We need a transfer robot for our batch cleaner for 300 mm wafers: one that runs on a short linear track and carries whole batches between stations. About 60 a year. Dirty and clean wafers must never share a fork, so it needs two fork mounts, each good for 8 kg. The forks exist: the heel takes four M6 on 56 x 92 mm and two 6 mm pins 60 mm apart, the wafers' centre lies 283 mm ahead of the pins, and each fork has a 24 V sensor to plug in.

Stations are spread over 400 mm of track and up to 135 degrees to either side. Wafer centres must get 700 mm out from the turn axis, and come back at least 375 mm before the head turns. Turning with both loads, it must stay inside a 600 mm radius. Fork heels go in 720 mm above the floor and come out at 760. Shift 400 mm, quarter turn and full reach, one after another, in 3.5 s. A power cut mustn't let the load sink. Wafers are open to the air, so dust from the moving parts has to go to the tool's exhaust.

The track gets 1,150 x 520 mm of floor and bolts to six M8 threads: two rows 274 mm apart, at 0, 380 and 750 mm. That frame isn't flat, and the fitters will shove the track lengthwise into line. Keep it under 130 kg. The cabinet has the amplifiers, the stop circuit, 24 V, and 200 V three-phase for 1,200 W of motors in all. Our own machine shop builds it, with two fitters and no money for tooling that serves only this product. Parts and labour should stay under 25,000 dollars.

## Design

**What the stations ask of each axis**

Four motions follow from the brief: track, lift, turn and reach, with one reach for each fork. I set the work ranges at 460 mm of track, 150 degrees each way and 420 mm of fork stroke. The wafers' centre goes from 366 to 786 mm from the turn axis, on a line 124 mm beside it.

The worst load on the turn bearing is one loaded fork out and the other empty: 8 kg x 9.81 x 0.796 m = 62 N m. I allow 100 N m to include the slide's own moving parts.

**Layout: two telescopes, back to back**

| Choice | Taken | Alternative | Why it loses |
|---|---|---|---|
| Direction of the forks | Opposite, slides 248 mm apart | Both forward | 300 mm wafers side by side need slides over 300 mm apart, and both loads tip the head the same way |
| Reach | Two stages | One slide | A 204 mm carriage, 375 mm of stroke and two 10 mm buffers need 599 mm between end plates, against 468. The arm overhangs 410 mm instead of 307 |
| Track drive | Ball screw, lead 10 | Toothed belt | A 30-tooth, 5 mm pulley at 3,000 rpm runs at 7.5 m/s, so it needs a 15:1 gearhead to give 500 mm/s |
| Turn drive | Gearhead beside the axis, belt to a hollow shaft | Gearhead on the axis | It blocks the way of nine leads and tubes |

A hollow direct-drive motor would also leave the axis free. The price aim decides for a small servo, a planetary gearhead and a belt.

The two halves of the head are half-turn copies, so one set of pieces serves both slides.

**Force and speed, axis by axis**

| Axis | Needed | Available |
|---|---|---|
| Track | 100 kg x 2 m/s² + 50 N for wipers = 250 N | 400 W, 1.27 N m: 700 N after losses, 500 mm/s |
| Lift | 790 N, estimated, with both loads | 400 W on a lead of 4: 1,650 N, 200 mm/s |
| Turn | 4.2 kg m² x 7.9 rad/s² = 33 N m | 200 W through 33:1 and 3:1: 45 N m, 180 degrees/s |
| Reach, at the stage | About 100 N, estimated, with the fork at 2.5 m/s² | 100 W on a lead of 5, held to 320 N for the doubling belt; 250 mm/s, and the fork goes twice as fast |

The turn's peak of 75 N m pulls 75 / 0.0716 = 1,050 N in a belt that bears 1,290.

**Track and lift**

Two size 20 rails stand 160 mm apart on a milled bed. The same rail size, motor frame, coupling, motor bracket and fixed screw support serve the lift, which saves parts and setups. Rails and supports are pushed against milled ledges. A shim of 0.7 to 1.3 mm under each nut block then puts the nut on its screw's axis, so two fitters need no scraping or special gauges.

The frame isn't flat, so the base stands on six hollow M16 levelling screws. The M8 bolts pass through them, and tightening the bolts doesn't bend the track. The base's end faces carry thin guard strips, so two side blocks give the fitters something solid to push.

The lift motor has a spring brake. The load turns the screw back with at most 790 N x 0.004 m / 2π = 0.50 N m, and the brake holds 1.27.

A lift that coasts onto its pad pries at the lift nut block, on whose screws the carriage and head hang. I estimate 10 kN on the block's lip, 57 mm from the joint, which makes 570 N m. In a block 16 mm high, two M8 screws would stand 8 mm from the edge it tips on and take 36 kN each; in A2-70 they yield at 16. So the block is 36 mm high and has four, in pairs 28 and 8 mm from that edge. Each screw of the far pair takes 570 / (2 x (0.028 + 0.008² / 0.028)) = 9,400 N. The block's lower part is milled out round the nut's flange.

**Turn, and the way for the leads**

A crossed roller bearing, 100 x 150 x 20, carries a shaft with a 66 mm bore. Between the head plate and a tie on the lift carriage, the head's leads have 1.1 m to twist in: 150 degrees makes 136 degrees a metre, and the cable is good for 180.

**Reach**

A ball screw moves the stage. In the stage a belt runs round two idlers, with one run anchored to the head and the other clamped to the fork carriage, so the fork goes twice as far as the stage. Two bent angles of 2.5 mm stainless carry each fork mount. At the carriage's front edge 8 kg x 9.81 x 0.307 m = 24 N m. With 4,560 mm⁴ and 12.5 mm to the lower edge, that gives 66 MPa, plus the mount's own weight.

**Keeping dust off the wafers**

Blades rise through narrow slots in the decks and stage tops, 1.5 mm clear on each side, so the slides' rails, screws and belts stay under covers. Three tubes draw on the track's duct and the two halves of the head. The lift, the turn unit, the cable chain and the stages, whose belts and fork rails ride above the decks, have no suction. All four must be enclosed and drawn to the exhaust, the stages by way of the head, with a flow that has still to be worked out. The chain's 16 places are all taken, so it must get wider for the tubes of lift and turn unit; the floor has 54 mm of width left.

**Pieces and how they are made**

At 60 a year, with no tooling money, castings and mouldings are out.

| Pieces | Material | Process and what it asks |
|---|---|---|
| Base, bed, column, carriages, housing, head and stage plates | Aluminium 6061-T6 | Milled from both sides, anodised; round pocket corners, edge holes in further setups |
| Nut blocks, brackets, stops, fork mounts | Aluminium 6061-T6 | Milled in the vise, anodised |
| Clamp rings, hub | Aluminium 6061-T6 | Turned in two chuckings, holes milled |
| Hollow shaft | Stainless steel 304 | Turned from tube |
| Blades, flags, tray, strips, shims | Stainless steel 304 | Cut by laser, most then bent; clinch nuts where thin sheet needs a thread |
| Covers | Stainless steel 304, 1 or 1.5 mm | Cut by laser, bent or rolled where needed, nearly all mirror-polished |
| Suction duct | Aluminium 6063-T6 | Sawn tube, drilled |
| Five junction boards | FR4 | Two-layer boards |

Motors, gearhead, screws, supports, rails, bearings, belts, pulleys, sensors, buffers and cable chain are bought.

**Ends of travel**

Every driven axis has two limit sensors and urethane buffers or pads. The track's limits trip 19 mm before its buffers and the drive stops in 10. The lift's trip 6 mm before its pads and the drive stops in 3.

**Leads, assembly and service**

Leads for the lift, turn and head run from the tray through the chain, over a shelf and up the left side of the column. The head's leads continue through the carriage's side window and the hollow shaft. Each fork's cable rolls in a loop in the narrow middle housing. Motor leads have line plugs, so a motor comes off without its harness.

The order is track, column with lift, turn unit, head, stages, chain, cables. The turn belt goes on together with its driving pulley, since only that pulley has flanges. With two screws out, the deck between a slide's blades draws out backward while the stage stays in place.

**Check against the brief**

| Target | Verdict |
|---|---|
| Two mounts, 8 kg on each | Two mounts met; the tool's control must keep dirty and clean wafers each to their own. Blade strength met at 66 MPa plus own weight, against 205 at yield; droop at full reach to be tested |
| Fork's bolts, pins and 24 V socket | Bolts and pins met: M6 on 56 x 92 mm, pins 60 mm apart and 366 - 83 = 283 mm behind the wafers' centre. The socket has five poles; I must ask you for the forks' plug |
| 400 mm of track; 135 degrees each way | Met: 460 mm; 150 degrees |
| 700 mm out, 375 mm back | Met: 786 and 420 mm |
| 600 mm turning radius | Met: √(366² + 124²) + 150 = 536 mm |
| Heels at 720 and 760 mm | Met: 712 to 768 mm between limits with the base at its lowest; levelling may raise it by up to 8 mm |
| 3.5 s | Met by calculation: 1.05 + 0.9 + 1.04 = 3.0 s |
| Load held in a power cut | Brake met at 2.5 times the load, but the drop while it closes has to be worked out from its closing time; lift nut block's screws take 9.4 of 16 kN in the blow of a coasting lift, estimated and still to be tested; the lift stops' screws are too weak for that blow |
| Dust to the exhaust | Missed for lift, turn unit, cable chain and stages, which have no suction; to be tested for track and the slides under the decks |
| 1,150 x 520 mm of floor | Met: 1,000 x 466 over motor and screw heads |
| Six M8 threads, uneven frame, shove lengthwise | Threads met: rows 274 mm apart, at 0, 380 and 750 mm. Levelling takes up 8 mm, and M8 bolts in 9 mm bores let the track shift 0.5 mm each way; whether your frame needs more is still to be asked |
| 130 kg | Estimated at 105 kg; to be weighed |
| 200 V, 1,200 W | Met: 400 + 400 + 200 + 2 x 100 |
| 25,000 dollars | Not costed: parts and hours must be priced before release; served by copied halves, shared drive parts, plate and sheet without tooling, and the belted turn |

Weak spots, all still open:

- The turn has 4.5 degrees between limit and buffer. That stops a homing run, but a runaway at full speed hits the buffer, which is sized for 22 J; the head with both loads drawn in has 21. A fork left out or a motor that still pushes brings more, so buffers, dog and stop block must be sized for both together.
- Track, turn and slides have no brakes and may coast to their buffers in a power cut. That can crush a hand, so the cabinet's amplifiers must brake these four motors by shorting their windings when power goes, and the tool's guards must keep people out until all stand still.
- A coasting lift squeezes its pad by an estimated 2.8 mm, with 3 mm free under the carriage. The blow also pries at the lift nut block's four screws, on which the carriage and head hang. Both need a test before release, since the 10 kN behind the block's size is an estimate. The same blow shears the two M5 screws of a lift stop with 5 kN each, and in A2-70 they yield at about 3.7. So the stops must be let into the column wall and get stronger screws.
- The middle strip of each stage's top cover lies 1 mm above a moving rib and may sag onto it: resting freely on its ends, 409 mm apart, it would hang 1.8 mm under its own weight. It must be made with an upward bow, and checked at assembly.

The model you get with this still lacks the suction, the bowed stage tops, the motor braking, the larger turn stops and the stronger lift stops. All five hold up its release: the first two for your wafers' sake, the others for people's safety.

design.py (build123d, millimetres) builds the pieces and their assembly, and ends with product, the parts list, where each made piece names the folder of its shop programs. Its other words: bodies: what moves as one, the first standing still; joins: how the copies of a body hold; joints: a tree, each at 0 in the pose drawn; stops: copies that meet at the end of a range; loops: pins that close a linkage; couples: gears, screws, belts and cables; cables: drawn only; order: each copy with the way it comes from, and how far; show: about six seconds of the product at work; stands: false if it is held, hung or bolted down; mounted: what a wall, door or bench holds; yearly: how many are made in a year; spec: the ratings, loads, sizes and flows of such a product; drives: what moves each axis; tools: tool points with their payload; tolerances: datums, sizes and fits that matter, by piece. Part 1 of 5:

FILE: design.py
"""Wafer transfer robot on a linear track: track, lift, turn and two telescopic slides, back to back."""
import math
from collections import defaultdict
from contextlib import contextmanager
from functools import cache, partial
from typing import NamedTuple

from build123d import *


# ---------------------------------------------------------------- screws and stock
PITCH = {3: 0.5, 4: 0.7, 5: 0.8, 6: 1, 8: 1.25, 12: 1.75, 16: 2}
TAP_DRILL = {3: 2.5, 4: 3.3, 5: 4.2, 6: 5, 8: 6.8, 12: 10.2, 16: 14}
CLEARANCE = {3: 3.4, 4: 4.5, 5: 5.5, 6: 6.6, 8: 9, 12: 13.5}
COUNTERBORE = {3: 6.5, 4: 8, 5: 9.5, 6: 11, 8: 15}
HEAD_D = {3: 5.5, 4: 7, 5: 8.5, 6: 10, 8: 13, 12: 18}
KEY = {3: 2.5, 4: 3, 5: 4, 6: 5, 8: 6, 12: 10}
SLOT_WASHERS = {4: (4.3, 9, 0.8), 6: (6.4, 12, 1.6)}  # under heads that stand on slots: bore, diameter and thickness
CLINCH = {3: (4.2, 6.3, 1.5), 4: (5.4, 7.9, 2)}  # self-clinching nuts: hole, body and its height
DRILL_POINT = 140
LEAD_IN = 0.5
FIT = 0.04  # comes off a spigot that slips into its bore
TIGHT = 0.005  # goes onto a journal that is pressed into its bearing, k5
SHAFT_FLAT = 0.5  # under a set screw
SKIN = 1  # polished covers
SHIM = 1  # under each nut block; picked from 0.7 to 1.3 at assembly, so that the nut runs on its screw's axis
LEDGE, LEDGE_PLAY = 3, 0.5  # shoulders against which rails, supports and brackets are pushed, and the room on their other side
DOWEL_FLOAT = 0.5  # each way: of a pair of dowels, the second stands in a slot that points at the first
POCKET_R, POCKET_FLOOR = 12, 6  # hidden pockets that lighten the thick plates
RIGHT, LEFT, BACK, FRONT, UP, DOWN = (1, 0, 0), (-1, 0, 0), (0, 1, 0), (0, -1, 0), (0, 0, 1), (0, 0, -1)
CUT = Mode.SUBTRACT
ON = (Align.CENTER, Align.CENTER, Align.MIN)


class Screws(NamedTuple):
    """Like screws: where their heads bear, the way they point, and the grip up to the tapped face."""
    head: str
    d: int
    length: float
    way: tuple
    at: list
    grip: float

    def moved(self, *frames):
        way = (Location((0, 0, 0), frames[0].orientation) * Pos(self.way)).position
        return self._replace(way=tuple(way), at=[tuple((f * Pos(p)).position) for f in frames for p in self.at])

    def side(self, axis, s):
        """Those that lie toward s on an axis."""
        return self._replace(at=[p for p in self.at if p["xyz".index(axis)] * s > 0])

    def places(self, along=0):
        return [Location(Plane(Vector(p) + Vector(self.way) * along, z_dir=self.way)) for p in self.at]

    def threads(self, depth):
        return [{"male": False, "d": self.d, "pitch": PITCH[self.d], "from": tuple(a.position), "to": tuple(b.position)}
                for a, b in zip(self.places(self.grip), self.places(self.grip + depth))]


def pm(size):
    return -size, size


def grid(xs, ys, zs):
    xs, ys, zs = (v if isinstance(v, (tuple, list)) else [v] for v in (xs, ys, zs))
    return [(x, y, z) for x in xs for y in ys for z in zs]


def polar(r, angle, z=0):
    return r * math.cos(math.radians(angle)), r * math.sin(math.radians(angle)), z


def circle(d, count, z, start=0):
    return [polar(d / 2, start + 360 * k / count, z) for k in range(count)]


def row(middle, pitch, count):
    return [middle + pitch * (k - (count - 1) / 2) for k in range(count)]


def around(middles, pitch):
    return [m + s for m in middles for s in pm(pitch / 2)]


class Guide(NamedTuple):
    """Catalogue sizes of a profile rail and its block."""
    name: str
    width: float
    height: float
    pitch: float
    screw: int
    sink: float
    top: float
    gap: float
    block_w: float
    block_l: float
    along: float
    across: float
    deep: float
    rail_grams_mm: float
    block_grams: float
    nipple: float = 0


GUIDE_20 = Guide("20", 20, 17.5, 60, 5, 8.5, 30, 4.6, 44, 77.5, 36, 32, 6, 2.21, 300, 8)
GUIDE_15 = Guide("15", 15, 15, 60, 4, 5.3, 28, 4.3, 34, 61.4, 26, 26, 5, 1.45, 180, 5)
GUIDE_MINI = Guide("miniature 15", 15, 10, 40, 3, 4.5, 16, 4, 32, 42, 20, 25, 4, 1.06, 59)


class BallScrew(NamedTuple):
    """Catalogue sizes of a ball screw and its flanged nut."""
    d: float
    lead: float
    thread: float
    nut_d: float
    nut_l: float
    flange_d: float
    flange_t: float
    flats: float
    bolt_circle: float
    bolt: int
    angles: tuple
    journal: float
    journal_l: float
    drive: float
    drive_l: float
    tail: float
    sunk: float = 0


class Belt(NamedTuple):
    """A toothed belt on two pulleys."""
    profile: str
    pitch: float
    width: float
    teeth: int
    first: int
    second: int

    @property
    def radii(self):
        return [n * self.pitch / math.tau for n in (self.first, self.second)]

    @property
    def centres(self):
        (r1, r2), c = self.radii, self.teeth * self.pitch / 2
        for _ in range(20):
            a = math.asin((r1 - r2) / c)
            c = (self.teeth * self.pitch - r1 * (math.pi + 2 * a) - r2 * (math.pi - 2 * a)) / (2 * math.cos(a))
        return c

    @property
    def slant(self):
        return math.asin((self.radii[0] - self.radii[1]) / self.centres)

    @property
    def phases(self):
        """Where a groove of each pulley points, in degrees from the line of centres."""
        run = self.centres * math.cos(self.slant)
        return [math.degrees(math.pi / 2 - self.slant + (s - self.pitch / 2) / r) for s, r in zip((0, run), self.radii)]


TOOTH = {"HTD": [(0.215, 0.32), (0.33, 0)], "AT": [(0.25, 0.24), (0.36, 0)]}  # half a belt tooth, in pitches
BELT_LAND, BELT_BACK = 0.12, 0.24  # inside and outside the pitch line, in pitches

# ---------------------------------------------------------------- servo drives: z toward the motor, its face at z = 0
SERVOS = {60: dict(pilot=50, holes=70, screw=5, shaft=14, reach=30, flange=7), 40: dict(pilot=30, holes=46, screw=4, shaft=8, reach=25, flange=5)}
TRACK_MOTOR_L, LIFT_MOTOR_L, TURN_MOTOR_L, SLIDE_MOTOR_L = 98, 133, 93, 82
ENCODER_L = 26
AXIS_H = 30  # screw axis above the mounting face
BRACKET_W, BRACKET_L, BRACKET_PLATE, BRACKET_FOOT, RIB_X, RIB_TOP = 86, 52, 14, 18, (19, 30), 20
SHOULDER = -90  # the ball screw's shoulder
SUPPORT = dict(bore=12, length=24, width=74, height=AXIS_H, foot=23, boss=20, holes=57, screw=8)  # support units
TAIL_SUPPORT = dict(SUPPORT, bore=10, length=20)
SMALL_SUPPORT = dict(bore=8, length=23, width=52, height=17, foot=17, boss=12.5, holes=38, screw=5)
SMALL_TAIL_SUPPORT = dict(SMALL_SUPPORT, bore=6, length=14)
COUPLING_D, COUPLING_Z = 32, (-52, -17)
MOTOR_SCREWS = Screws("Cap", 5, 16, DOWN, circle(SERVOS[60]["holes"], 4, SERVOS[60]["flange"], 45), SERVOS[60]["flange"])
BRACKET_SCREWS = Screws("Cap", 6, 30, FRONT, grid(pm(36), BRACKET_FOOT - AXIS_H, (-17, -41)), BRACKET_FOOT)
SUPPORT_SCREWS = Screws("Cap", 8, 35, FRONT, grid(pm(SUPPORT["holes"] / 2), SUPPORT["foot"] - AXIS_H, SHOULDER + SUPPORT["length"] / 2), SUPPORT["foot"])
# Urethane buffers, their screws sunk deeper than they are squeezed. The track's takes 16 J in 6 mm, the turn's 22 J in 7 mm and a pair of a slide's 1.6 J in 2.2 mm
TRACK_BUFFER, TURN_BUFFER, SLIDE_BUFFER_D, SLIDE_BUFFER_L = (40, 34, 40), (20, 30, 22), 12, 10
TRACK_BUFFER_SCREWS = Screws("Cap", 4, 16, DOWN, grid(pm(14), pm(11), 6), 6)
TURN_BUFFER_SCREW = Screws("Cap", 4, 10, DOWN, [(0, 0, 4.5)], 4.5)
SLIDE_BUFFER_SCREW = Screws("Button", 3, 8, DOWN, [(0, 0, 3)], 3)
SENSOR_HOLES, SENSOR_EAR, SENSOR_H, SENSOR_W = 19, 3, 15, 13.4  # slot sensor, 5 mm gap
SENSOR_SCREWS = Screws("Button", 3, 8, DOWN, grid(pm(SENSOR_HOLES / 2), 0, SENSOR_EAR), SENSOR_EAR)
SENSOR_PLUG = (-11.5, 5.1, 9)  # where the lead leaves its plug
EARTH_DEEP, LUG_T, LUG_L, LUG_D = 0.5, 1, 20, 6  # an earth point: a bare pad, masked for anodising, with toothed washer, ring lug and screw
EARTH_SCREW = Screws("Cap", 5, 10, DOWN, [(0, 0, 2 * LUG_T)], 2 * LUG_T)


def nut_screws(screw, face, length):
    """Through the nut's flange, whose seat lies at z = face with the nut's body below it."""
    grip = screw.flange_t - screw.sunk
    return Screws("Cap", screw.bolt, length, DOWN, [polar(screw.bolt_circle / 2, a, face + grip) for a in screw.angles], grip)


def earth_point(at, out, toward):
    """The floor of a pad in the face at 'at', with x along the lug."""
    return Location(Plane(at, x_dir=toward, z_dir=out)) * Pos(0, 0, -EARTH_DEEP)


# ---------------------------------------------------------------- track: origin on the floor under the turn axis
TRACK_RANGE = (-185, 325)  # from buffer to buffer
# The track works from -160 to 300. Its limits trip 19 mm before the buffers and are latched; from 500 mm/s the drive stops in 10.
TRACK_SENSOR_XS = (-170, 203, 310)
BASE_X, BASE_Y, BASE_T = (-330, 480), 155, 20
BED_X, BED_Y, RAIL_SEAT, BED_TOP, TROUGH_Y, TROUGH_Z = (-320, 480), 106, 50, 53, 58, 25
TRACK_RAIL_X, TRACK_RAIL_L, TRACK_RAIL_Y, TRACK_BLOCK_X = 80, 790, 80, 80
TRACK_DRIVE = Location(Plane((490, 0, TROUGH_Z + AXIS_H), x_dir=BACK, z_dir=RIGHT))
TRACK_SCREW = BallScrew(15, 10, 642, 34, 52, 57, 11, 34, 45, 5, (30, 150, 210, 330), 12, 36, 10, 15, 10, 5.5)  # the ball groove is left plain
TRACK_NUT_X, TRACK_NUT_Y, TRACK_NUT_Z = (-17, 24), 34, 32  # nut block
TRACK_NUT_FACE = TRACK_NUT_X[1] - TRACK_DRIVE.position.X
TRACK_TAIL = SHOULDER - TRACK_SCREW.thread - TAIL_SUPPORT["length"]
BED_FLOOR = TROUGH_Z - BASE_T
JACKS = Screws("Jack", 16, 60, DOWN, grid((-310, 70, 440), pm(137), 60), 60 - BASE_T)  # hollow: the M8 bolts of the tool's frame pass through them
BASE_EARTHS = [earth_point((x, -131, BASE_T), UP, FRONT) for x in (-200, -178)]  # from the cabinet, and on to the column
DUCT_X, DUCT_Y, DUCT, DUCT_WALL, DUCT_VENT = (-220, 370), -46, 20, 2, 8
DUCT_VENTS = row(sum(DUCT_X) / 2, 140, 5)
BASE_POCKET_Y, BASE_RIB = 80, 18  # under the bed, with a rib under each of the duct's vents and screws
TRAY_X, TRAY_FRONT, TRAY_Z, TRAY_T, TRAY_LIP, TRAY_HOLE, TRAY_HOLE_D = (-280, 438), -288, 3, 1.5, 16, (380, -232), 62
STRIP_Y, STRIP_REACH, STRIP_H, STRAP_YS, STRAP_W, STRIP_BAR_Y = (-262, 122), 80, 17, (-33, 60), 34, (-120, 122)
SENSOR_RAIL_X, SENSOR_RAIL_Z, SENSOR_RAIL_T = (-230, 380), 40, 2
SIDE_BLOCK_X, SIDE_BLOCK_T, SIDE_BLOCK_Z = (440, 476), 16, (2, 18)
SADDLE_X, SADDLE_Y, SADDLE_T, FOOT_T = 135, 114, 17, 18
SADDLE_Z = RAIL_SEAT + GUIDE_20.top
SADDLE_LAND_Z = SADDLE_Z - 2  # the land between the guide blocks, whose front edge is their shoulder
SADDLE_POCKETS = [(pm(46), (54, 92)), ((32, 116), pm(44))]  # under the foot plate, between the guide blocks; each twice, half a turn apart
FOOT_POCKET_X, FOOT_POCKET_Y = 68, (8, 100)  # in the foot plate's underside, between the gussets
FLAG_T = 2
TRACK_SENSORS = [Pos(x, -SADDLE_Y - FLAG_T / 2, SENSOR_RAIL_Z) for x in TRACK_SENSOR_XS]
BOARD_W, BOARD_L, BOARD_T, BOARD_HOLES, BOARD_LIFT = 48, 70, 1.6, grid(pm(19.5), pm(30.5), 0), 8  # junction board
SOCKETS, SOCKET_H = {"J1": (0, 21, 10), "J2": (-14, -5, 3), "J3": (0, -5, 3), "J4": (14, -5, 3), "J5": (-8, -19, 5), "J6": (10, -19, 3)}, 7  # x, y and poles
BOARD_BRACKET_X, BOARD_BRACKET_Y, BOARD_BRACKET_TOP, BOARD_BRACKET_T = -260, -152, 102, 2
BASE_BOARD = Location(Plane((BOARD_BRACKET_X, BOARD_BRACKET_Y - BOARD_LIFT, 64), x_dir=RIGHT, z_dir=FRONT))
BOARD_SCREWS = Screws("Button", 3, 6, DOWN, [(x, y, BOARD_T) for x, y, _ in BOARD_HOLES], BOARD_T)
BOARD_POSTS = Screws("Post", 3, 6, DOWN, [(x, y, -BOARD_LIFT) for x, y, _ in BOARD_HOLES], 0)

BED_SCREWS = Screws("Cap", 6, 40, DOWN, grid(row(TRACK_RAIL_X, 180, 5), pm(98), 46), 46 - BASE_T)
TRACK_RAIL_SCREWS = Screws("Cap", 5, 20, DOWN, grid(row(TRACK_RAIL_X, GUIDE_20.pitch, 13), pm(TRACK_RAIL_Y), RAIL_SEAT + 9), 9)
TRACK_BRACKET_SCREWS = BRACKET_SCREWS._replace(length=35, grip=BRACKET_FOOT + BED_FLOOR).moved(TRACK_DRIVE)
TRACK_SUPPORT_SCREWS = SUPPORT_SCREWS._replace(length=40, grip=SUPPORT["foot"] + BED_FLOOR).moved(
    TRACK_DRIVE, TRACK_DRIVE * Pos(0, 0, -TRACK_SCREW.thread - (SUPPORT["length"] + TAIL_SUPPORT["length"]) / 2))
DUCT_SCREWS = Screws("Cap", 4, 16, DOWN, grid(DUCT_VENTS[::2], DUCT_Y, TROUGH_Z + DUCT_WALL), DUCT_WALL + BED_FLOOR)
TRAY_SCREWS = Screws("Button", 4, 10, BACK, grid(row(80, 200, 4), -BASE_Y - TRAY_T, 14), TRAY_T)
TRAY_LIP_SCREWS = Screws("Button", 3, 4, BACK, grid((0, 35), TRAY_FRONT, 11), 0)
STRIP_SCREWS = [Screws("Button", 4, 10, (-s, 0, 0), grid(x + s * TRAY_T, (STRIP_BAR_Y[0] + 8, 0, STRIP_BAR_Y[1] - 8), 11), TRAY_T) for s, x in zip(pm(1), BASE_X)]
SENSOR_RAIL_SCREWS = Screws("Button", 4, 10, BACK, grid((-140, 30, 140, 350), -BED_Y - SENSOR_RAIL_T, 28), SENSOR_RAIL_T)
STRIP_LIP_SCREWS = [Screws("Button", 3, 4, (-s, 0, 0), grid(x + s * STRIP_REACH, (STRIP_Y[0] + 8, STRIP_Y[1] - 8), 11), 0) for s, x in zip(pm(1), BASE_X)]
SIDE_BLOCK_SCREWS = [Screws("Cap", 5, 25, (0, -s, 0), grid(around([sum(SIDE_BLOCK_X) / 2], 16), s * (BASE_Y + SIDE_BLOCK_T), BASE_T / 2), SIDE_BLOCK_T) for s in pm(1)]
BOARD_BRACKET_SCREWS = Screws("Button", 4, 10, DOWN, grid(around([BOARD_BRACKET_X], 30), -138, BASE_T + BOARD_BRACKET_T), BOARD_BRACKET_T)
SADDLE_SCREWS = Screws("Cap", 5, 16, DOWN, grid(around(pm(TRACK_BLOCK_X), GUIDE_20.along), around(pm(TRACK_RAIL_Y), GUIDE_20.across), SADDLE_Z + 11), 11)
TRACK_NUT_BLOCK_SCREWS = Screws("Cap", 6, 25, DOWN, grid(around([sum(TRACK_NUT_X) / 2], 24), pm(27), SADDLE_Z + 10), SADDLE_Z + 10 - SADDLE_LAND_Z + SHIM)
TRACK_NUT_SCREWS = nut_screws(TRACK_SCREW, TRACK_NUT_FACE, 16).moved(TRACK_DRIVE)
TRACK_FLAG_SCREWS = Screws("Button", 4, 10, BACK, grid(pm(7), -SADDLE_Y - FLAG_T, SADDLE_Z + 8), FLAG_T)
SPARE_FLAG_HOLES = Screws("Button", 6, 10, FRONT, grid(pm(15), SADDLE_Y, SADDLE_Z + 8), 0)

# ---------------------------------------------------------------- column and lift: origin on the foot plate
COLUMN_Z = SADDLE_Z + SADDLE_T + FOOT_T
COLUMN = Pos(0, 0, COLUMN_Z)
LIFT_RANGE, LIFT_OVERRUN = (-10, 58), 6  # from pad to pad, and how far before them the limits trip; from 200 mm/s the drive stops in 3
WALL_X, WALL_Y, WALL_H, CHANNEL_X, BAND_X, BAND_DEEP = 105, (-183, -158), 271, 45, 50, 0.5
GUSSET_T, GUSSET_BACK, GUSSET_LOW = 15, 113, 45
WALL_MID = sum(WALL_Y) / 2
LIFT_Y = -139
CHANNEL_Y = LIFT_Y - AXIS_H
LIFT_DRIVE = Pos(0, LIFT_Y, 203)
LIFT_SCREW = BallScrew(16, 4, 110, 28, 36, 48, 10, 40, 38, 5, (0, 180, 225, 315), 12, 36, 10, 15, 0)
LIFT_NUT_Z, LIFT_NUT_X, LIFT_NUT_FRONT, LIFT_LIP_Z = (14, 50), 34, CHANNEL_Y + 1, (28, 34)  # nut block, whose front lip meets the stops
LIFT_SEAT_Z, LIFT_HEEL_Y = 25, -128  # the nut's flange bears here; behind it the block's heel reaches down for the lower screws
LIFT_NUT = Pos(0, LIFT_Y, LIFT_SEAT_Z) * Rot(180, 0, 0)
LIFT_RAIL_X, LIFT_RAIL_Z, LIFT_RAIL_L, LIFT_BLOCK_ZS = 66, 137, 268, (52, 165)
CARRIAGE_X, CARRIAGE_Z, BACK_PLATE_Y, PAD_X, PAD_TOP = 104, (13, 273), (-106, -93), 44, 210  # lift carriage
PAD_Y = WALL_Y[1] + GUIDE_20.top
SIDE_T, SIDE_BACK, WINDOW_Y, WINDOW_Z = 15, 106, (-41, 16), (174, 239)
SIDE_MID = CARRIAGE_X - SIDE_T / 2
SIDE_POCKET_Y, SIDE_POCKET_Z, WINDOW_POCKET_TOP = (-68, 90), (30, 246), 155  # in the side plates' inner faces
ACCESS_X, ACCESS_Z, ACCESS_RIM = 29, (145, 209), 10
CAP_X, CAP_W, CAP_H, CAP_BACK, CAP_T = 70, 66, 26, -109, 1.5
SHELF_X, SHELF_END, SHELF_FRONT, SHELF_Z, SHELF_T, SHELF_LOW = (-100, 68), 56, -282, 81, 2, 40
# The lift's sensors and their board ride inside the carriage, behind the rear cover; the flag stands on the foot plate
LIFT_FLAG_X, LIFT_FLAG_Y, LIFT_FLAG_Z, LIFT_FLAG_L, LIFT_STEM_X = 66, -75, 94, 24, (71, 86)
LIFT_SENSOR_PITCH = (LIFT_RANGE[1] - LIFT_RANGE[0] + LIFT_FLAG_L) / 2 - LIFT_OVERRUN
LIFT_SENSORS = [Location(Plane((LIFT_FLAG_X, BACK_PLATE_Y[1], z), x_dir=DOWN, z_dir=BACK)) for z in row(LIFT_FLAG_Z - sum(LIFT_RANGE) / 2, LIFT_SENSOR_PITCH, 3)]
LIFT_BOARD = Location(Plane((10, BACK_PLATE_Y[1] + BOARD_LIFT, 200), x_dir=LEFT, z_dir=BACK))
LEFT_GUSSET = COLUMN * Pos(-2 * WALL_X - GUSSET_T, 0, 0)
GUSSET_EARTHS = [earth_point((WALL_X, y, 14), LEFT, way) for y, way in ((-105, FRONT), (-55, BACK))]  # from the base, and on to the carriage
CARRIAGE_EARTHS = [earth_point((SIDE_T - CARRIAGE_X, -72, z), RIGHT, BACK) for z in (212, 234)]  # from the column, and on to the head
EARTH_LOOP = (90, 50)  # behind and above the gusset's lug: the lead to the carriage keeps slack at the top of the lift
GUARD_X, GUARD_BACK, GUARD_FRONT, GUARD_Z, GUARD_TAB_X, GUARD_TAB_Z, GUARD_T = (112, 174), 135, 72, (191, 317), 85, (135, 271), 1.5
WASHER_T = 2.5

FOOT_SCREWS = Screws("Cap", 6, 25, DOWN, grid(pm(128), (-100, 0, 100), -7), FOOT_T - 7)
FOOT_DOWELS = Screws("Dowel", 6, 20, DOWN, [(-128, -50, 10 - FOOT_T), (128, 50, 10 - FOOT_T)], 10)
GUSSET_FOOT_SCREWS = Screws("Cap", 8, 25, UP, grid(pm(WALL_X + GUSSET_T / 2), (-80, 25, 80), -9), 9)
WALL_SCREWS = [Screws("Cap", 12, 35, (-s, 0, 0), grid(s * (WALL_X + GUSSET_T + WASHER_T), WALL_MID, (14, WALL_H - 14)), GUSSET_T + WASHER_T) for s in pm(1)]
WALL_DOWELS = [Screws("Dowel", 10, 24, (-s, 0, 0), grid(s * (WALL_X + 12), WALL_MID, 133), 12) for s in pm(1)]
LIFT_RAIL_SCREWS = Screws("Cap", 5, 20, FRONT, grid(pm(LIFT_RAIL_X), WALL_Y[1] + 9, row(LIFT_RAIL_Z, GUIDE_20.pitch, 5)), 9)
LIFT_STOP_T, LIFT_STOP_H, LIFT_PAD_T = 9, 12, 6
LIFT_STOPS = [Pos(0, CHANNEL_Y, z + travel + s) * Rot(0, 180 * (s > 0), 0) for z, travel, s in zip(LIFT_LIP_Z, LIFT_RANGE, pm(LIFT_STOP_H / 2 + LIFT_PAD_T))]
LIFT_STOP_SCREWS = Screws("Cap", 5, 16, FRONT, grid(pm(18), 3.5, 0), 3.5)
LIFT_NUT_SCREWS = nut_screws(LIFT_SCREW, 0, 20).moved(LIFT_NUT)
LIFT_NUT_BLOCK_SCREWS = Screws("Cap", 8, 25, FRONT, grid(pm(26), BACK_PLATE_Y[1], around([sum(LIFT_NUT_Z) / 2], 20)), BACK_PLATE_Y[1] - BACK_PLATE_Y[0] + SHIM)
LIFT_BLOCK_SCREWS = Screws("Cap", 5, 30, FRONT, grid(around(pm(LIFT_RAIL_X), GUIDE_20.across), PAD_Y + 25, around(LIFT_BLOCK_ZS, GUIDE_20.along)), 25)
SIDE_PLATE_SCREWS = Screws("Cap", 5, 20, BACK, grid(pm(SIDE_MID), BACK_PLATE_Y[1] - 7, (52, 165, 245)), 7)
ACCESS_SCREWS = Screws("Button", 3, 6, BACK, grid(pm(24), WALL_Y[0] + BAND_DEEP - SKIN, (ACCESS_Z[0] + 5, ACCESS_Z[1] - 5)), SKIN)
CAP_SCREWS = Screws("Button", 3, 6, DOWN, grid(pm(22), -176, CAP_T), CAP_T)
CAPS = [Pos(x, 0, WALL_H) for x in pm(CAP_X)]
SHELF_SCREWS = Screws("Button", 4, 10, BACK, grid(pm(58), WALL_Y[0] - SHELF_T, SHELF_LOW + 7), SHELF_T)
LIFT_FLAG_SCREWS = Screws("Button", 4, 10, DOWN, grid(sum(LIFT_STEM_X) / 2, (LIFT_FLAG_Y + 12, LIFT_FLAG_Y + 26), FLAG_T), FLAG_T)
REAR_ZS = (25, 143, 265)
REAR_SCREWS = Screws("Button", 3, 6, FRONT, grid(-SIDE_MID, SIDE_BACK + SKIN, REAR_ZS) + [(SIDE_MID, SIDE_BACK + SKIN, REAR_ZS[0])], SKIN)
GUARD_SCREWS = Screws("Button", 3, 8, FRONT, grid(SIDE_MID, SIDE_BACK + SKIN + GUARD_T, REAR_ZS[1:]), SKIN + GUARD_T)

# ---------------------------------------------------------------- turn unit: origin on the axis, under the turn base
TURN_Z = COLUMN_Z + CARRIAGE_Z[1]
TURN = Pos(0, 0, TURN_Z)
TURN_RANGE, TURN_LIMIT, TURN_STOP = (-150, 150), 151.5, 156  # the work, where the limits trip and where the dog meets a buffer
HOUSING_X, HOUSING_Y, HOUSING_Z, NOTCH, NOTCH_Z = (-106, 122), 107, (18, 71), (91, 107), 25
TURN_SHELF_END, TURN_SHELF_Y, TURN_SHELF_Z = 247, 68, (6, 25)
BEARING_BORE, BEARING_D, BEARING_RACE, BEARING_Z = 100, 150, 124, (22, 42)  # crossed roller bearing
SHOULDER_D, WELL_D, BELT_WAY, BASE_BORE = 136, 186, 58, 120
NIP = 0.2  # the bearing stands out of both its seats, so that the clamp rings bear on it
OUTER_RING_D, OUTER_RING_T, INNER_RING_D, INNER_RING_T = 180, 8, 116, 8  # clamp rings
SHAFT_BORE, SHAFT_D, SHAFT_FLANGE_D, SHAFT_FLANGE_Z, SHAFT_TOP = 66, 90, 124, (44, 53), 160  # hollow shaft
TURN_BELT = Belt("AT", 5, 32, 134, 90, 30)
TURN_BELT_Z, TURN_RATIO = SHAFT_FLANGE_Z[1] + (TURN_BELT.width + TURN_BELT.pitch) / 2, 33  # the gearhead's ratio
GEAR_X = TURN_BELT.centres
MOTOR_PLATE_X, MOTOR_PLATE_Y, MOTOR_PLATE_Z = (127, 240), 61, (-8, 6)
GEARHEAD = Pos(GEAR_X, 0, MOTOR_PLATE_Z[0])
GEAR_FLANGE, GEAR_FLANGE_T, GEAR_D, GEAR_L, GEAR_NOSE_D, GEAR_NOSE_L, GEAR_SHAFT_D, GEAR_SHAFT_L = 90, 10, 85, 78, 56, 48, 22, 91
TURN_MOTOR = GEARHEAD * Pos(0, 0, -GEAR_L) * Rot(180, 0, 0) * Rot(0, 0, 90)
HOOD_X, HOOD_TOP, HOOD_LOW, HOOD_STEP = (110, 234), 94, 11, 146
DRUM_R, DRUM_FLAT, DRUM_NOSE_Y, DRUM_TOP, DRUM_T, DRUM_TAB = 105, 70, 55, 135, 1.5, 12
DRUM_HALVES = {"back": ((-DRUM_FLAT, DRUM_R), (-DRUM_R, DRUM_FLAT), 0, 14), "nose": ((DRUM_FLAT, -DRUM_R), (HOUSING_X[1], -DRUM_NOSE_Y), 4, 14)}  # a slanted side, its tab's offset and hole pitch
DISC_D, DISC_T, DISC_BORE, DISC_WEB, DISC_WELL = 295, 18, 94, 8, 150
DISC_TOP = DRUM_TOP + DISC_T
HUB_D, HUB_BORE, HUB_Z, HUB_PILOT_D, HUB_PILOT_H = 150, 54, (154, 191), 64, 4
COWL_X, COWL_Y, COWL_LOW = -137, 44, 6
STRAP_X, STRAP_Y, STRAP_T, STRAP_Z = -151, (-91, -57), 3, (2, 25, 186)
STOP_ANGLE = 135
STOP_BLOCK = Rot(0, 0, STOP_ANGLE) * Pos(0, 0, DISC_TOP)
STOP_BLOCK_X, STOP_BLOCK_L, STOP_BLOCK_H = (96, 108), 84, 30
STOP_WEB_X, STOP_WEB_T, STOP_WALL_X, BUFFER_R = 76, 12, 104, 86  # a web toward the hub carries the two buffers
TURN_BUFFERS = [Location(Plane((BUFFER_R, s * STOP_WEB_T / 2, STOP_BLOCK_H / 2), x_dir=RIGHT, z_dir=(0, s, 0))) for s in pm(1)]
HOME_R, HOME_ANGLE, DRUM_LEAD_Z, DISC_HOLE_D = 130, -40, 110, 10
HOME_SENSOR, DISC_HOLE = Rot(0, 0, HOME_ANGLE) * Pos(HOME_R, 0, DISC_TOP) * Rot(0, 0, 90), polar(109, HOME_ANGLE - 20)[:2]
LIMIT_R, LIMIT_FLAG_W, LIMIT_FLAG_Z = 86, 16, (93, 114, DRUM_TOP - 8)  # the limit sensors hang under the disc, behind the drum's back, and their flag is on the shaft
LIMIT_SENSORS = [Rot(0, 0, s * (TURN_LIMIT + math.degrees(LIMIT_FLAG_W / 2 / LIMIT_R))) * Pos(LIMIT_R, 0, DRUM_TOP) * Rot(180, 0, 0) * Rot(0, 0, s * 90) for s in pm(1)]
TURN_BOARD = Location(Plane((HOUSING_X[0] - BOARD_LIFT, 0, sum(HOUSING_Z) / 2), x_dir=UP, z_dir=LEFT))  # under the cowl

TURN_BASE_SCREWS = Screws("Cap", 6, 25, DOWN, grid(pm(SIDE_MID), (-45, 30, 75), 11), 11)
HOUSING_SCREWS = Screws("Cap", 6, 20, DOWN, grid(pm(99), pm(100), NOTCH_Z), NOTCH_Z - HOUSING_Z[0])
HOUSING_DOWELS = Screws("Dowel", 5, 20, DOWN, [(-60, 92, HOUSING_Z[0] + 8), (60, -92, HOUSING_Z[0] + 8)], 8)
OUTER_RING_SCREWS = Screws("Cap", 5, 12, DOWN, circle(166, 8, BEARING_Z[1] + 3, 22.5), 3)
INNER_RING_SCREWS = Screws("Cap", 5, 16, UP, circle(83, 8, BEARING_Z[0] - INNER_RING_T), INNER_RING_T)
PULLEY_SCREWS = Screws("Cap", 5, 16, DOWN, circle(106, 6, SHAFT_FLANGE_Z[1] + 8), 8)
LIMIT_FLAG_SCREWS = Screws("Button", 3, 8, LEFT, grid((SHAFT_D - FIT) / 2 + FLAG_T, 0, (97, 105)), FLAG_T)
HUB_SCREWS = Screws("Cap", 6, 35, DOWN, circle(78, 6, SHAFT_TOP + 24), 24)
GEAR_SCREWS = Screws("Cap", 6, 20, UP, circle(105, 4, -GEAR_FLANGE_T, 45), GEAR_FLANGE_T)
MOTOR_PLATE_SCREWS = Screws("Cap", 6, 25, UP, grid((141, 224), pm(53), MOTOR_PLATE_Z[0] - SLOT_WASHERS[6][2]), MOTOR_PLATE_Z[1] - MOTOR_PLATE_Z[0] + SLOT_WASHERS[6][2])
GEAR_PLATE_HOLE = Screws("Cap", 4, 8, BACK, [(GEAR_X, -MOTOR_PLATE_Y, sum(MOTOR_PLATE_Z) / 2)], 0)
TENSION_T = 3
TENSION_SCREWS = Screws("Button", 4, 10, LEFT, grid(TURN_SHELF_END + TENSION_T, pm(10), 16), TENSION_T)
TENSION_BOLT = Screws("Cap", 5, 20, LEFT, [(TURN_SHELF_END + TENSION_T, 0, -1)], TURN_SHELF_END + TENSION_T - MOTOR_PLATE_X[1])
HOOD_SCREWS = [Screws("Button", 3, 6, (0, -s, 0), grid((153, 224), s * (TURN_SHELF_Y + SKIN), 16), SKIN) for s in pm(1)]
DISC_POST_D, DISC_POST_H = 22, DRUM_TOP - HOUSING_Z[1]
DISC_SCREWS = Screws("Cap", 8, 90, DOWN, grid(pm(75), pm(75), DRUM_TOP + 9), DISC_POST_H + 9)
RIM_GAP, RIM_ANGLES = 0.4, around(range(0, 360, 90), 18)
RIM_SCREWS = [Screws("Button", 3, 6, polar(-1, a), [polar(DISC_D / 2 + SKIN, a, DRUM_TOP + DISC_T / 2)], SKIN) for a in RIM_ANGLES]


def drum_tab(half):
    """Where a drum half's foot tab lies: x outward, y up, z along the slanted side."""
    a, b, offset, _ = DRUM_HALVES[half]
    along = (Vector(b) - Vector(a)).normalized()
    return Plane((Vector(a) + Vector(b)) / 2 + along * offset + Vector(0, 0, HOUSING_Z[1]), x_dir=along.cross(Vector(UP)), z_dir=-along)


DRUM_SCREWS = {half: Screws("Button", 3, 8, DOWN, [(p.X, s * p.Y, p.Z) for w in pm(sizes[3] / 2) for p in [drum_tab(half).from_local_coords((7.5, DRUM_T, w))] for s in pm(1)], DRUM_T)
               for half, sizes in DRUM_HALVES.items()}
JOINER_X, JOINER_Z = 21, (74, 132)
JOINER_SCREWS = [Screws("Button", 3, 6, (0, -s, 0), grid(pm(15), s * (DRUM_R + SKIN), (85, 121)), SKIN) for s in pm(1)]
COWL_SCREWS = Screws("Button", 3, 6, RIGHT, grid(-DRUM_R - SKIN, pm(52), (85, 121)), SKIN)
STRAP_SCREWS = Screws("Cap", 4, 12, RIGHT, grid(HOUSING_X[0] - STRAP_T, around([sum(STRAP_Y) / 2], 20), 9), STRAP_T)
ORIGIN_PIN, ORIGIN_PIN_D = (-138, sum(STRAP_Y) / 2), 6.5
STOP_BLOCK_SCREWS = Screws("Cap", 5, 35, DOWN, grid(sum(STOP_BLOCK_X) / 2, pm(36), 24), 24)
STOP_DOWELS = Screws("Dowel", 5, 16, DOWN, grid(around([BUFFER_R], 10), 0, 8), 8)

# ---------------------------------------------------------------- head: origin on the axis, under the head plate
HEAD_Z = TURN_Z + HUB_Z[1]
HEAD = Pos(0, 0, HEAD_Z)
HALVES = [Rot(0, 0, 0), Rot(0, 0, 180)]  # R2 reaches toward +x, R1 toward -x; what follows is R2's half
HEAD_X, HEAD_Y, HEAD_T, BULGE_X, BULGE_Y = 234, 197, 12, 193, 214
END_T, TIER_H, SLIT_W, SLIT_Z, SCREW_WAY_D = 6, 57, 4, 23, 12
END_X = HEAD_X + END_T
BLADE_PLAY, DECK_LIP = 1.5, 7  # between a blade and the sheets beside it; the decks' upturned edges
SLIDE_Y = -124
SLIDE = Pos(0, SLIDE_Y, 0)
SPINE_X, SPINE_Y, SPINE_Z, SPINE_FLOOR, SPINE_FLAP, PARTITION_X, PARTITION_T, PARTITION_TOP = 308, 35, (64, 137), 6, 227, 290, 6, 114
SPINE_BED = SPINE_Z[0] + SPINE_FLOOR
SPINE_HOLE, SPINE_HOLE_D = (75, -18), 16
FORK_CABLE_D, FORK_CABLE_SQUEEZE = 4, 0.2  # its rolling loop is gripped at both ends: by a clip on the floor and by a strain relief in the arm
LOOP_CLIP_X, LOOP_CLIP_H, LOOP_LEAD = 58, 4, 30  # the clip's place, the cable's height in it, and the straight run from the arm to the bend
CLIP_T, CLIP_REACH = 1.5, 8  # a cable clip's foot, and from its screw to the cable
HATCH_Y, HATCH_Z = (-36, 45), (12, 55)
BELT_COVER_X, BELT_COVER_Y, BELT_COVER_Z = -267, (-143, -64), (-47, 56)
MAST_X, MAST_T, MAST_Y, MAST_W, MAST_REACH, MAST_WAIST, MAST_TOP = 33, 6, -287, 19, 52, 83, 408
MAST_CLIPS = (50, 160, 270, 370)
MAST_FOOT_X, MAST_FOOT_Y, MAST_FOOT_T = (27, 62), (-290, -182), 6
AMP_COVER_X, AMP_COVER_Y, AMP_COVER_H, AMP_WINDOW = (-215, -84), (-196, -161), 20, (-172, -153)
AMPLIFIER = Pos(-125, -180, 0) * Rot(180, 0, 0)
LEAD_COVER_X, LEAD_COVER_Y, LEAD_COVER_H, LEAD_COVER_LIP, LEAD_COVER_T = (-232, -184), (-56, 32), 22.5, 17, 1.5
LEAD_HOLE, LEAD_HOLE_D, LEAD_WEB, LEAD_WELL_D = (-203, 14), 25, 2, 36  # sunk to suit a grommet
GROOVE_X, GROOVE_Y, GROOVE_W, GROOVE_Z, AMP_HOLE_D = -180, (-184, -50), 24, 6, 16  # sensor leads pass under the rails
HEAD_BOARD = Pos(-140, 0, HEAD_T + BOARD_LIFT) * Rot(0, 0, 90) * Rot(0, 0, 180)
HEAD_EARTH = earth_point((82, 16, HEAD_T), UP, LEFT)
DOG = Rot(0, 0, STOP_ANGLE + 180)
DOG_R, DOG_H, DOG_FOOT_W, DOG_FOOT_T = (77, 98), 36, 44, 7.5  # its flanks meet the buffers squarely

HEAD_SCREWS = Screws("Cap", 6, 16, DOWN, circle(128, 6, 5), 5)
HEAD_DOWEL = Screws("Dowel", 5, 16, DOWN, [polar(64, 30, 7)], 7)
DOG_SCREW = Screws("Cap", 8, 20, DOWN, [(89, 0, 3.5)], 3.5)
DOG_DOWELS = Screws("Dowel", 5, 12, DOWN, grid(BUFFER_R, pm(17), 6), 6)
DOG_POSITION = 0.02  # both dowels take the blow along their line, so both holes are round, and reamed to position in one clamping
HOME_FLAG = Rot(0, 0, HOME_ANGLE) * Pos(HOME_R, 0, 0)
HOME_FLAG_SCREWS = Screws("Button", 3, 8, UP, grid(12, pm(5), -FLAG_T), FLAG_T)
END_SCREWS = Screws("Cap", 4, 16, RIGHT, grid(-END_X, (-188, -9, 39, 67, 122, 188), HEAD_T / 2), END_T)
SIDE_COVER_SCREWS = Screws("Button", 3, 6, BACK, grid(pm(HEAD_X + END_T / 2), -HEAD_Y - SKIN, (13, 47)), SKIN)
DECK_SCREWS = Screws("Button", 3, 6, DOWN, grid(-HEAD_X - END_T / 2, around([SLIDE_Y], 90), TIER_H + SKIN), SKIN)
DECK_STUDS = Screws("Post", 3, 5, DOWN, [(-x, y, TIER_H) for x, y, _ in DECK_SCREWS.at], 0)  # under the stage: the deck's slots slide under their heads
MIDDLE_DECK_SCREWS = DECK_SCREWS._replace(at=grid(pm(HEAD_X + END_T / 2), pm(45), TIER_H + SKIN))
DECK_EDGE_SCREWS = DECK_SCREWS._replace(at=grid(pm(HEAD_X + END_T / 2), 4 - HEAD_Y, TIER_H + SKIN))
SPINE_SCREWS = Screws("Cap", 3, 20, DOWN, grid(-HEAD_X - END_T / 2, pm(28), SPINE_BED), SPINE_BED - TIER_H)
SPINE_END_SCREWS = Screws("Cap", 3, 12, UP, grid(-SPINE_X + END_T / 2, pm(22), SPINE_Z[0]), SPINE_FLOOR)
PARTITION_SCREWS = Screws("Cap", 3, 12, UP, grid((-200, 0, 200), 0, SPINE_Z[0]), SPINE_FLOOR)
SPINE_TOP_SCREWS = Screws("Button", 3, 6, DOWN, grid(-SPINE_X + END_T / 2, pm(18), SPINE_Z[1]), SKIN)
SPINE_FLAP_SCREWS = Screws("Button", 3, 6, BACK, grid(-SPINE_X + END_T / 2, -SPINE_Y, (84, 124)), SKIN)
SPINE_FOOT_SCREW = SPINE_FLAP_SCREWS._replace(at=[(-245, -SPINE_Y, SPINE_Z[0] + SPINE_FLOOR / 2)])
HATCH_SCREWS = Screws("Button", 3, 6, RIGHT, grid(-END_X - SKIN, (HATCH_Y[0] + 4, HATCH_Y[1] - 4), (HATCH_Z[0] + 4, HATCH_Z[1] - 5)), SKIN)
BELT_COVER_SCREWS = Screws("Button", 3, 6, RIGHT, grid(-END_X - SKIN, (BELT_COVER_Y[0] - 8, BELT_COVER_Y[1] + 8), 16), SKIN)
MAST_FOOT_SCREWS = Screws("Cap", 4, 16, UP, grid((35, 54), (-205, -190), -MAST_FOOT_T), MAST_FOOT_T)
MAST_SCREWS = Screws("Cap", 3, 16, UP, grid(MAST_X, row(MAST_Y + MAST_REACH / 2, 12, 4), -MAST_FOOT_T), MAST_FOOT_T)
HOLDER_X, HOLDER_L = (MAST_X - MAST_T / 2 - 10, MAST_X - MAST_T / 2), 12
EYE, EYE_D, EYE_Z = (HOLDER_X[1] - 4, MAST_Y + MAST_REACH - HOLDER_L / 2, MAST_TOP - MAST_W / 2), 4, (-9, 11)

BEAM = Location(Plane(EYE, x_dir=UP, z_dir=(-EYE[0], -EYE[1], 0)))  # each head looks through the turn axis at the other; the play of the foot's screws trims it
EYE_SET_SCREW = Location(Plane((0, -EYE_D / 2 - 4, 0), z_dir=FRONT))
HOLDER_SCREWS = Screws("Button", 3, 16, RIGHT, grid(HOLDER_X[0], EYE[1], around([EYE[2]], 12)), HOLDER_X[1] - HOLDER_X[0])
CLIP_SCREWS = Screws("Button", 3, 6, RIGHT, grid(MAST_X - MAST_T / 2 - CLIP_T, MAST_Y + 6, MAST_CLIPS), CLIP_T)
LOOP_CLIP_SCREW = Screws("Button", 3, 6, DOWN, [(LOOP_CLIP_X, SPINE_HOLE[1] - CLIP_REACH, SPINE_BED + CLIP_T)], CLIP_T)
AMP_SCREWS = Screws("Button", 3, 8, DOWN, grid(pm(32), 0, 3), 3)
AMP_COVER_SCREWS = Screws("Button", 3, 6, UP, grid((-143, -124), -205.5, -SKIN), SKIN)
LEAD_COVER_SCREWS = Screws("Button", 3, 8, UP, grid(around([sum(LEAD_COVER_X) / 2], 16), LEAD_COVER_Y[1] + 8, -LEAD_COVER_T), LEAD_COVER_T)
STAY_X = (92, 121)
STAY_SCREWS = Screws("Cap", 3, 10, UP, grid(around([sum(STAY_X) / 2], 16), -203, -SKIN), SKIN)

# ---------------------------------------------------------------- a slide: origin on its centre line, under the head plate
# Of the stage, from buffer to buffer; the fork mount goes twice as far. The limits trip 10 mm before the buffers, and from 250 mm/s the drive stops in 6.5
SLIDE_RANGE, SLIDE_OVERRUN = (-19, 225), 10
SLIDE_RAIL_L, SLIDE_RAIL_Y, SLIDE_BLOCK_XS = 460, 44, (-172, -34)
SLIDE_AXIS = HEAD_T + SMALL_SUPPORT["height"]
SLIDE_DRIVE = Location(Plane((-203, 0, SLIDE_AXIS), x_dir=FRONT, z_dir=LEFT))
SLIDE_SCREW = BallScrew(12, 5, 418, 24, 40, 40, 10, 30, 32, 4, (0, 180), 8, 32, 6, 30, 6)
SLIDE_NUT_X, SLIDE_NUT_Y, SLIDE_NUT_Z = (-100, -73), 21, (14, 44)
SLIDE_NUT_FACE = SLIDE_DRIVE.position.X - SLIDE_NUT_X[0]
SLIDE_TAIL = -SLIDE_SCREW.thread - SMALL_TAIL_SUPPORT["length"]
SLIDE_BELT = Belt("HTD", 3, 9, 62, 24, 24)
SLIDE_BELT_X, SLIDE_MOTOR_Y = -259, 21
SLIDE_MOTOR_Z = SLIDE_AXIS - math.sqrt(SLIDE_BELT.centres ** 2 - SLIDE_MOTOR_Y ** 2)
SLIDE_MOTOR = Location(Plane((-END_X, SLIDE_MOTOR_Y, SLIDE_MOTOR_Z), x_dir=FRONT, z_dir=RIGHT))
SLIDE_BELT_AT = Location(Plane((SLIDE_BELT_X, SLIDE_MOTOR_Y, SLIDE_MOTOR_Z), x_dir=(0, -SLIDE_MOTOR_Y, SLIDE_AXIS - SLIDE_MOTOR_Z), z_dir=LEFT))
SLIDE_WHEELS = [SLIDE_BELT_AT * Pos(x, 0, 0) * Rot(0, 0, phase % (360 / SLIDE_BELT.first)) for x, phase in zip((0, SLIDE_BELT.centres), SLIDE_BELT.phases)]
SLIDE_PLATE_SLOT, IDLER_SLOT = (-3, 1), (-6, 2)  # the motor plate and the front idler shift to tighten their belts
SLIDE_PLATE_Y, SLIDE_PLATE_Z, SLIDE_PLATE_T = (-16, 57), (-45, 13), 6
RUNNER_X = [wall - travel - gap for wall, travel, gap in zip(pm(HEAD_X), SLIDE_RANGE, pm(SLIDE_BUFFER_L))]  # slide carriage
RUNNER_Y, RUNNER_Z, RUNNER_SUNK = 61, (HEAD_T + GUIDE_15.top, 52), 4.5
BLADE_T, BLADE_X, BLADE_LOW, BLADE_IN, BLADE_GAP = 2.5, (-112, 226), 26, 37, (-53, -15)  # the blades that carry the stage
STAGE_X, STAGE_Y, STAGE_Z, STAGE_TOP, STAGE_BULGE, STAGE_SKIRT = (-109, 294), (-81, 73), (71, 81), 112, (-93, 286), 60
FORK_RAIL_X, FORK_RAIL_L, FORK_RAIL_Y, FORK_BLOCK_XS = sum(STAGE_X) / 2, 400, 55, (-61, 44)
FORK_RUNNER_X = [wall - travel - gap for wall, travel, gap in zip(STAGE_X, SLIDE_RANGE, pm(SLIDE_BUFFER_L))]  # fork carriage: a rib between four wings
FORK_RUNNER_Y, FORK_RUNNER_Z, FORK_RIB_TOP, WAIST_X = (-75, 71), (STAGE_Z[1] + GUIDE_MINI.top, 104), 111, (-46, 29)
FORK_BLADE_Y, FORK_BLADE_T, FORK_BLADE_LOW, FORK_FLANGE_X, FORK_FLANGE_Y = 37, 2.5, 86, 15, 15
FORK_RIB_Y = FORK_BLADE_Y - FORK_BLADE_T / 2
FORK_DOWEL_PLAY = 0.2  # across the blade's upright slot: the wings set the blade's level, the dowel its place along the slide
SLIDE_BUFFERS, FORK_BUFFERS = ([[Location(Plane((x, y, z), x_dir=UP, z_dir=way)) for y in pm(apart)] for x, way in zip(ends, (LEFT, RIGHT))]
                               for ends, apart, z in ((RUNNER_X, SLIDE_RAIL_Y, sum(RUNNER_Z) / 2), (FORK_RUNNER_X, 24, FORK_RUNNER_Z[1])))
SEAT_X, SEAT_Y, SEAT_Z, PAD_END, PAD_IN, CLAMP_START = (33, 166), (-76, 78), (121, 131), 121, 55, 123
FORK_PAD_TOP, FORK_CLAMP_TOP = 137, 139
FORK_CLAMP_X = (CLAMP_START + SEAT_X[1]) / 2
LOAD_X = SEAT_X[1] + 200  # the middle of the wafers on a fork
LONG_BELT = Belt("HTD", 3, 9, 274, 30, 30)  # doubling belt
LONG_BELT_Z, IDLER_X = 89, -90
IDLERS = [Pos(IDLER_X + x, 0, LONG_BELT_Z) for x in (0, LONG_BELT.centres)]
CLAMP_L, CLAMP_H, CLAMP_Y, CLAMP_HOLES = 30, 14, 21, 18
ANCHOR_T, ANCHOR_W, ANCHOR_TOP, SLEEVE_H = 5, 29, 69.5, 12
ANCHOR_CLAMP = Pos(218, 0, ANCHOR_TOP + SLEEVE_H)
RELIEF_Y, RELIEF_DEEP, RELIEF_END = (-28, -7), 1, 8  # the stage's floor is relieved where it passes under the anchored clamp
FORK_CLAMP = Pos(-38, 0, FORK_RUNNER_Z[0]) * Rot(180, 0, 0)
ARM_T, ARM_X, ARM_Y, ARM_TIP, ARM_RIB = 1.5, (-168, 72), (60, 86), 116, 8
ARM_EYE = (ARM_TIP - 10, SEAT_Z[1] - 9)
SLIDE_FLAG_X, SLIDE_FLAG_Y, SLIDE_FLAG_L = -143, -80, 16
SLIDE_LIMITS = [travel + s for travel, s in zip(SLIDE_RANGE, pm(SLIDE_FLAG_L / 2 - SLIDE_OVERRUN))]
SLIDE_SENSORS = [Pos(SLIDE_FLAG_X + x, SLIDE_FLAG_Y, HEAD_T) for x in (SLIDE_LIMITS[0], 60, SLIDE_LIMITS[1])]

SLIDE_RAIL_SCREWS = Screws("Cap", 4, 20, DOWN, grid(row(0, GUIDE_15.pitch, 8), pm(SLIDE_RAIL_Y), HEAD_T + 9.7), 9.7)
SLIDE_SUPPORT_SCREWS = Screws("Cap", 5, 25, FRONT, grid(pm(SMALL_SUPPORT["holes"] / 2), 0, (SMALL_SUPPORT["length"] / 2, SLIDE_TAIL + SMALL_TAIL_SUPPORT["length"] / 2)), SMALL_SUPPORT["foot"]).moved(SLIDE_DRIVE)
SLIDE_NUT_SCREWS = nut_screws(SLIDE_SCREW, SLIDE_NUT_FACE, 16).moved(SLIDE_DRIVE)
SLIDE_NUT_BLOCK_SCREWS = Screws("Cap", 4, 10, DOWN, grid((-94, -79), pm(16.5), SLIDE_NUT_Z[1] + 4), 4)
RUNNER_SCREWS = Screws("Cap", 4, 12, DOWN, grid(around(SLIDE_BLOCK_XS, GUIDE_15.along), around(pm(SLIDE_RAIL_Y), GUIDE_15.across), RUNNER_Z[1] - RUNNER_SUNK), RUNNER_Z[1] - RUNNER_SUNK - RUNNER_Z[0])
BLADE_SCREWS = [Screws("Button", 4, 12, (0, -s, 0), grid((-146, -104, -82, -60), s * (RUNNER_Y + BLADE_T), 46), BLADE_T) for s in pm(1)]
BLADE_DOWELS = [Screws("Dowel", 4, 12, (0, -s, 0), grid((RUNNER_X[0] + 7, RUNNER_X[1] - 7), s * (RUNNER_Y + BLADE_T), 46), BLADE_T) for s in pm(1)]  # they set the stage's level
SLIDE_FLAG_SCREWS = Screws("Button", 3, 8, BACK, grid(around([SLIDE_FLAG_X + 14], 12), -RUNNER_Y - BLADE_T - SKIN, 48), SKIN + BLADE_T)
SLIDE_MOTOR_SCREWS = Screws("Cap", 4, 10, DOWN, circle(SERVOS[40]["holes"], 2, SERVOS[40]["flange"], 45), SERVOS[40]["flange"])
SLIDE_PLATE_SCREWS = Screws("Cap", 4, 20, RIGHT, grid(-END_X - SLIDE_PLATE_T - SLOT_WASHERS[4][2], (-10, 49), HEAD_T / 2), SLOT_WASHERS[4][2] + SLIDE_PLATE_T + END_T)  # under the belt cover
ANCHOR_SCREWS = Screws("Cap", 4, 20, LEFT, grid(END_X + ANCHOR_T, around([-CLAMP_Y], 16), HEAD_T / 2), ANCHOR_T + END_T)
STAGE_SCREWS = Screws("Cap", 4, 10, DOWN, grid((-100, -65, 0, 75, 150, 214), pm(43), STAGE_Z[0] + 5), 5)
STAGE_END_SCREWS = [Screws("Cap", 4, 12, (-s, 0, 0), grid(x + s * END_T, (-66, 0, 66), sum(STAGE_Z) / 2), END_T) for s, x in zip(pm(1), STAGE_X)]
STAGE_ENDS = [Pos(STAGE_X[0] - END_T / 2, 0, 0), Pos(STAGE_X[1] + END_T / 2, 0, 0)]
STAGE_TOP_SCREWS = Screws("Button", 3, 6, DOWN, grid(0, (-64, 0, 56), STAGE_TOP + SKIN), SKIN)
STAGE_SIDE_SCREWS = Screws("Button", 3, 6, BACK, grid(0, STAGE_Y[0] - SKIN, (77, 106)), SKIN)
FORK_RAIL_SCREWS = Screws("Cap", 3, 12, DOWN, grid(row(FORK_RAIL_X, GUIDE_MINI.pitch, 10), pm(FORK_RAIL_Y), STAGE_Z[1] + 5.5), 5.5)
IDLER_STUDS = Screws("Post", 5, 17, DOWN, [(f.position.X, 0, STAGE_Z[1]) for f in IDLERS], STAGE_Z[1] - STAGE_Z[0])
FORK_RUNNER_SCREWS = Screws("Cap", 3, 10, DOWN, grid(around(FORK_BLOCK_XS, GUIDE_MINI.along), around(pm(FORK_RAIL_Y), GUIDE_MINI.across), FORK_RUNNER_Z[1]), FORK_RUNNER_Z[1] - FORK_RUNNER_Z[0])
FORK_BLADE_SCREWS = [Screws("Button", 4, 12, (0, -s, 0), grid(row(-2, 17, 3), s * (FORK_RIB_Y + FORK_BLADE_T), FORK_RUNNER_Z[1]), FORK_BLADE_T) for s in pm(1)]
FORK_BLADE_DOWELS = [Screws("Dowel", 4, 12, (0, -s, 0), [(-33, s * (FORK_RIB_Y + FORK_BLADE_T), FORK_RUNNER_Z[1])], FORK_BLADE_T) for s in pm(1)]
CLAMP_SCREWS = Screws("Cap", 3, 16, DOWN, grid(pm(CLAMP_HOLES / 2), -CLAMP_Y, 10), 10)
ANCHOR_CLAMP_SCREWS = CLAMP_SCREWS._replace(length=25, grip=10 + SLEEVE_H).moved(ANCHOR_CLAMP)
SEAT_SCREWS = Screws("Cap", 4, 10, DOWN, grid(row(100, 58, 3), pm(23), SEAT_Z[0] + 5), 5)
FORK_PAD_SCREWS = Screws("Button", 4, 12, DOWN, grid(40, (-66, 40), FORK_PAD_TOP), FORK_PAD_TOP - SEAT_Z[1])
FORK_PINS = Screws("Dowel", 6, 24, DOWN, grid(83, pm(30), 149), 149 - SEAT_Z[1])
FORK_HOLES = Screws("Cap", 6, 16, DOWN, grid(around([83], 56), pm(46), FORK_PAD_TOP), FORK_PAD_TOP - SEAT_Z[1])  # a fork's heel lies on the pad, over the pins, and is bolted here
FORK_BOLTS = Screws("Cap", 5, 20, DOWN, grid(row(FORK_CLAMP_X, 15, 3), -66, FORK_CLAMP_TOP + 4), FORK_CLAMP_TOP + 4 - SEAT_Z[1])
FORK_HEEL_SCREWS = Screws("Cap", 5, 12, DOWN, grid(around([FORK_CLAMP_X], 24), 68, SEAT_Z[1] + 3), 3)
ARM_SCREWS = Screws("Button", 3, 6, DOWN, grid((42, 64), 66, SEAT_Z[1] + ARM_T), ARM_T)
FORK_SOCKET = Pos(98, 67, SEAT_Z[1])
FORK_SOCKET_SCREWS = Screws("Button", 3, 8, DOWN, grid(pm(13), 0, 3), 3)

# ---------------------------------------------------------------- cable chain
LINK_PITCH, LINK_H, LINK_W, LINK_WALL, LINK_BAR, LINK_PIN, CHAIN_Y = 40, 28, 90, 3, 3, 10, -235
LINK_SEAT = LINK_H / 2 + 0.5
LINK_COUNT, LINK_BEND, LANES, LANE_PITCH, LAYER = 18, 40, 8, 9, 8  # the bend that the chain takes in service
CHAIN_START, CHAIN_END = (60, CHAIN_Y, TRAY_Z + TRAY_T + LINK_SEAT), (63, CHAIN_Y, COLUMN_Z + SHELF_Z + LINK_SEAT)


def chain_pins(angles):
    pins = [Vector(CHAIN_START)]
    for angle in angles:
        run, rise, _ = polar(LINK_PITCH, angle)
        pins.append(pins[-1] + (run, 0, rise))
    return [tuple(p) for p in pins]


def link_angles(travel):
    """The slope of each link with the saddle at 'travel': along the tray, round the bend and up to the shelf."""
    lying, slope = LINK_COUNT / 3, 160
    for _ in range(150):
        angles = [min(max((k - lying) * LINK_BEND, 0), slope) for k in range(LINK_COUNT - 1)] + [(slope + 180) / 2]
        x, _, z = chain_pins(angles)[-1]
        lying, slope = lying + (CHAIN_END[0] + travel - x) / (4 * LINK_PITCH), slope - (CHAIN_END[2] - z) / 8
    return angles


LINK_ANGLES = link_angles(0)
CHAIN_PINS = chain_pins(LINK_ANGLES)
LINKS = [Pos(p) * Rot(0, -a, 0) for p, a in zip(CHAIN_PINS, LINK_ANGLES)]
CHAIN_ENDS = [Pos(CHAIN_START), Pos(CHAIN_END)]
CHAIN_END_SCREWS = [Screws("Button", 3, length, DOWN, grid(-30, (-28, 0, 28), LINK_BAR - LINK_SEAT), LINK_BAR) for length in (6, 8)]

# ---------------------------------------------------------------- grommets and cable ties
GROMMET_HOLE, DRUM_GROMMET_HOLE = 8, 16
GROMMETS = {"Drum grommet": (DRUM_GROMMET_HOLE, 11, DRUM_T, 19, 2), "Big grommet": (LEAD_HOLE_D, 19, LEAD_WEB, 31, 2)}  # hole, bore, panel, lip and its height
BUSH_HEAD_D, BUSH_HEAD_T, BUSH_NOSE_L, BUSH_FLATS, BUSH_BARB, BUSH_SLIT, BUSH_HINGE = 11, 2, 6, 6, 0.3, 1, 0.6  # the strain relief in a cable arm
SHAFT_LEADS = [(5, (-13, -10)), (5, (-4, -16)), (6, (-16, 2)), (6, (7, -15))]  # power, encoder, signals and suction of one slide in the hollow shaft
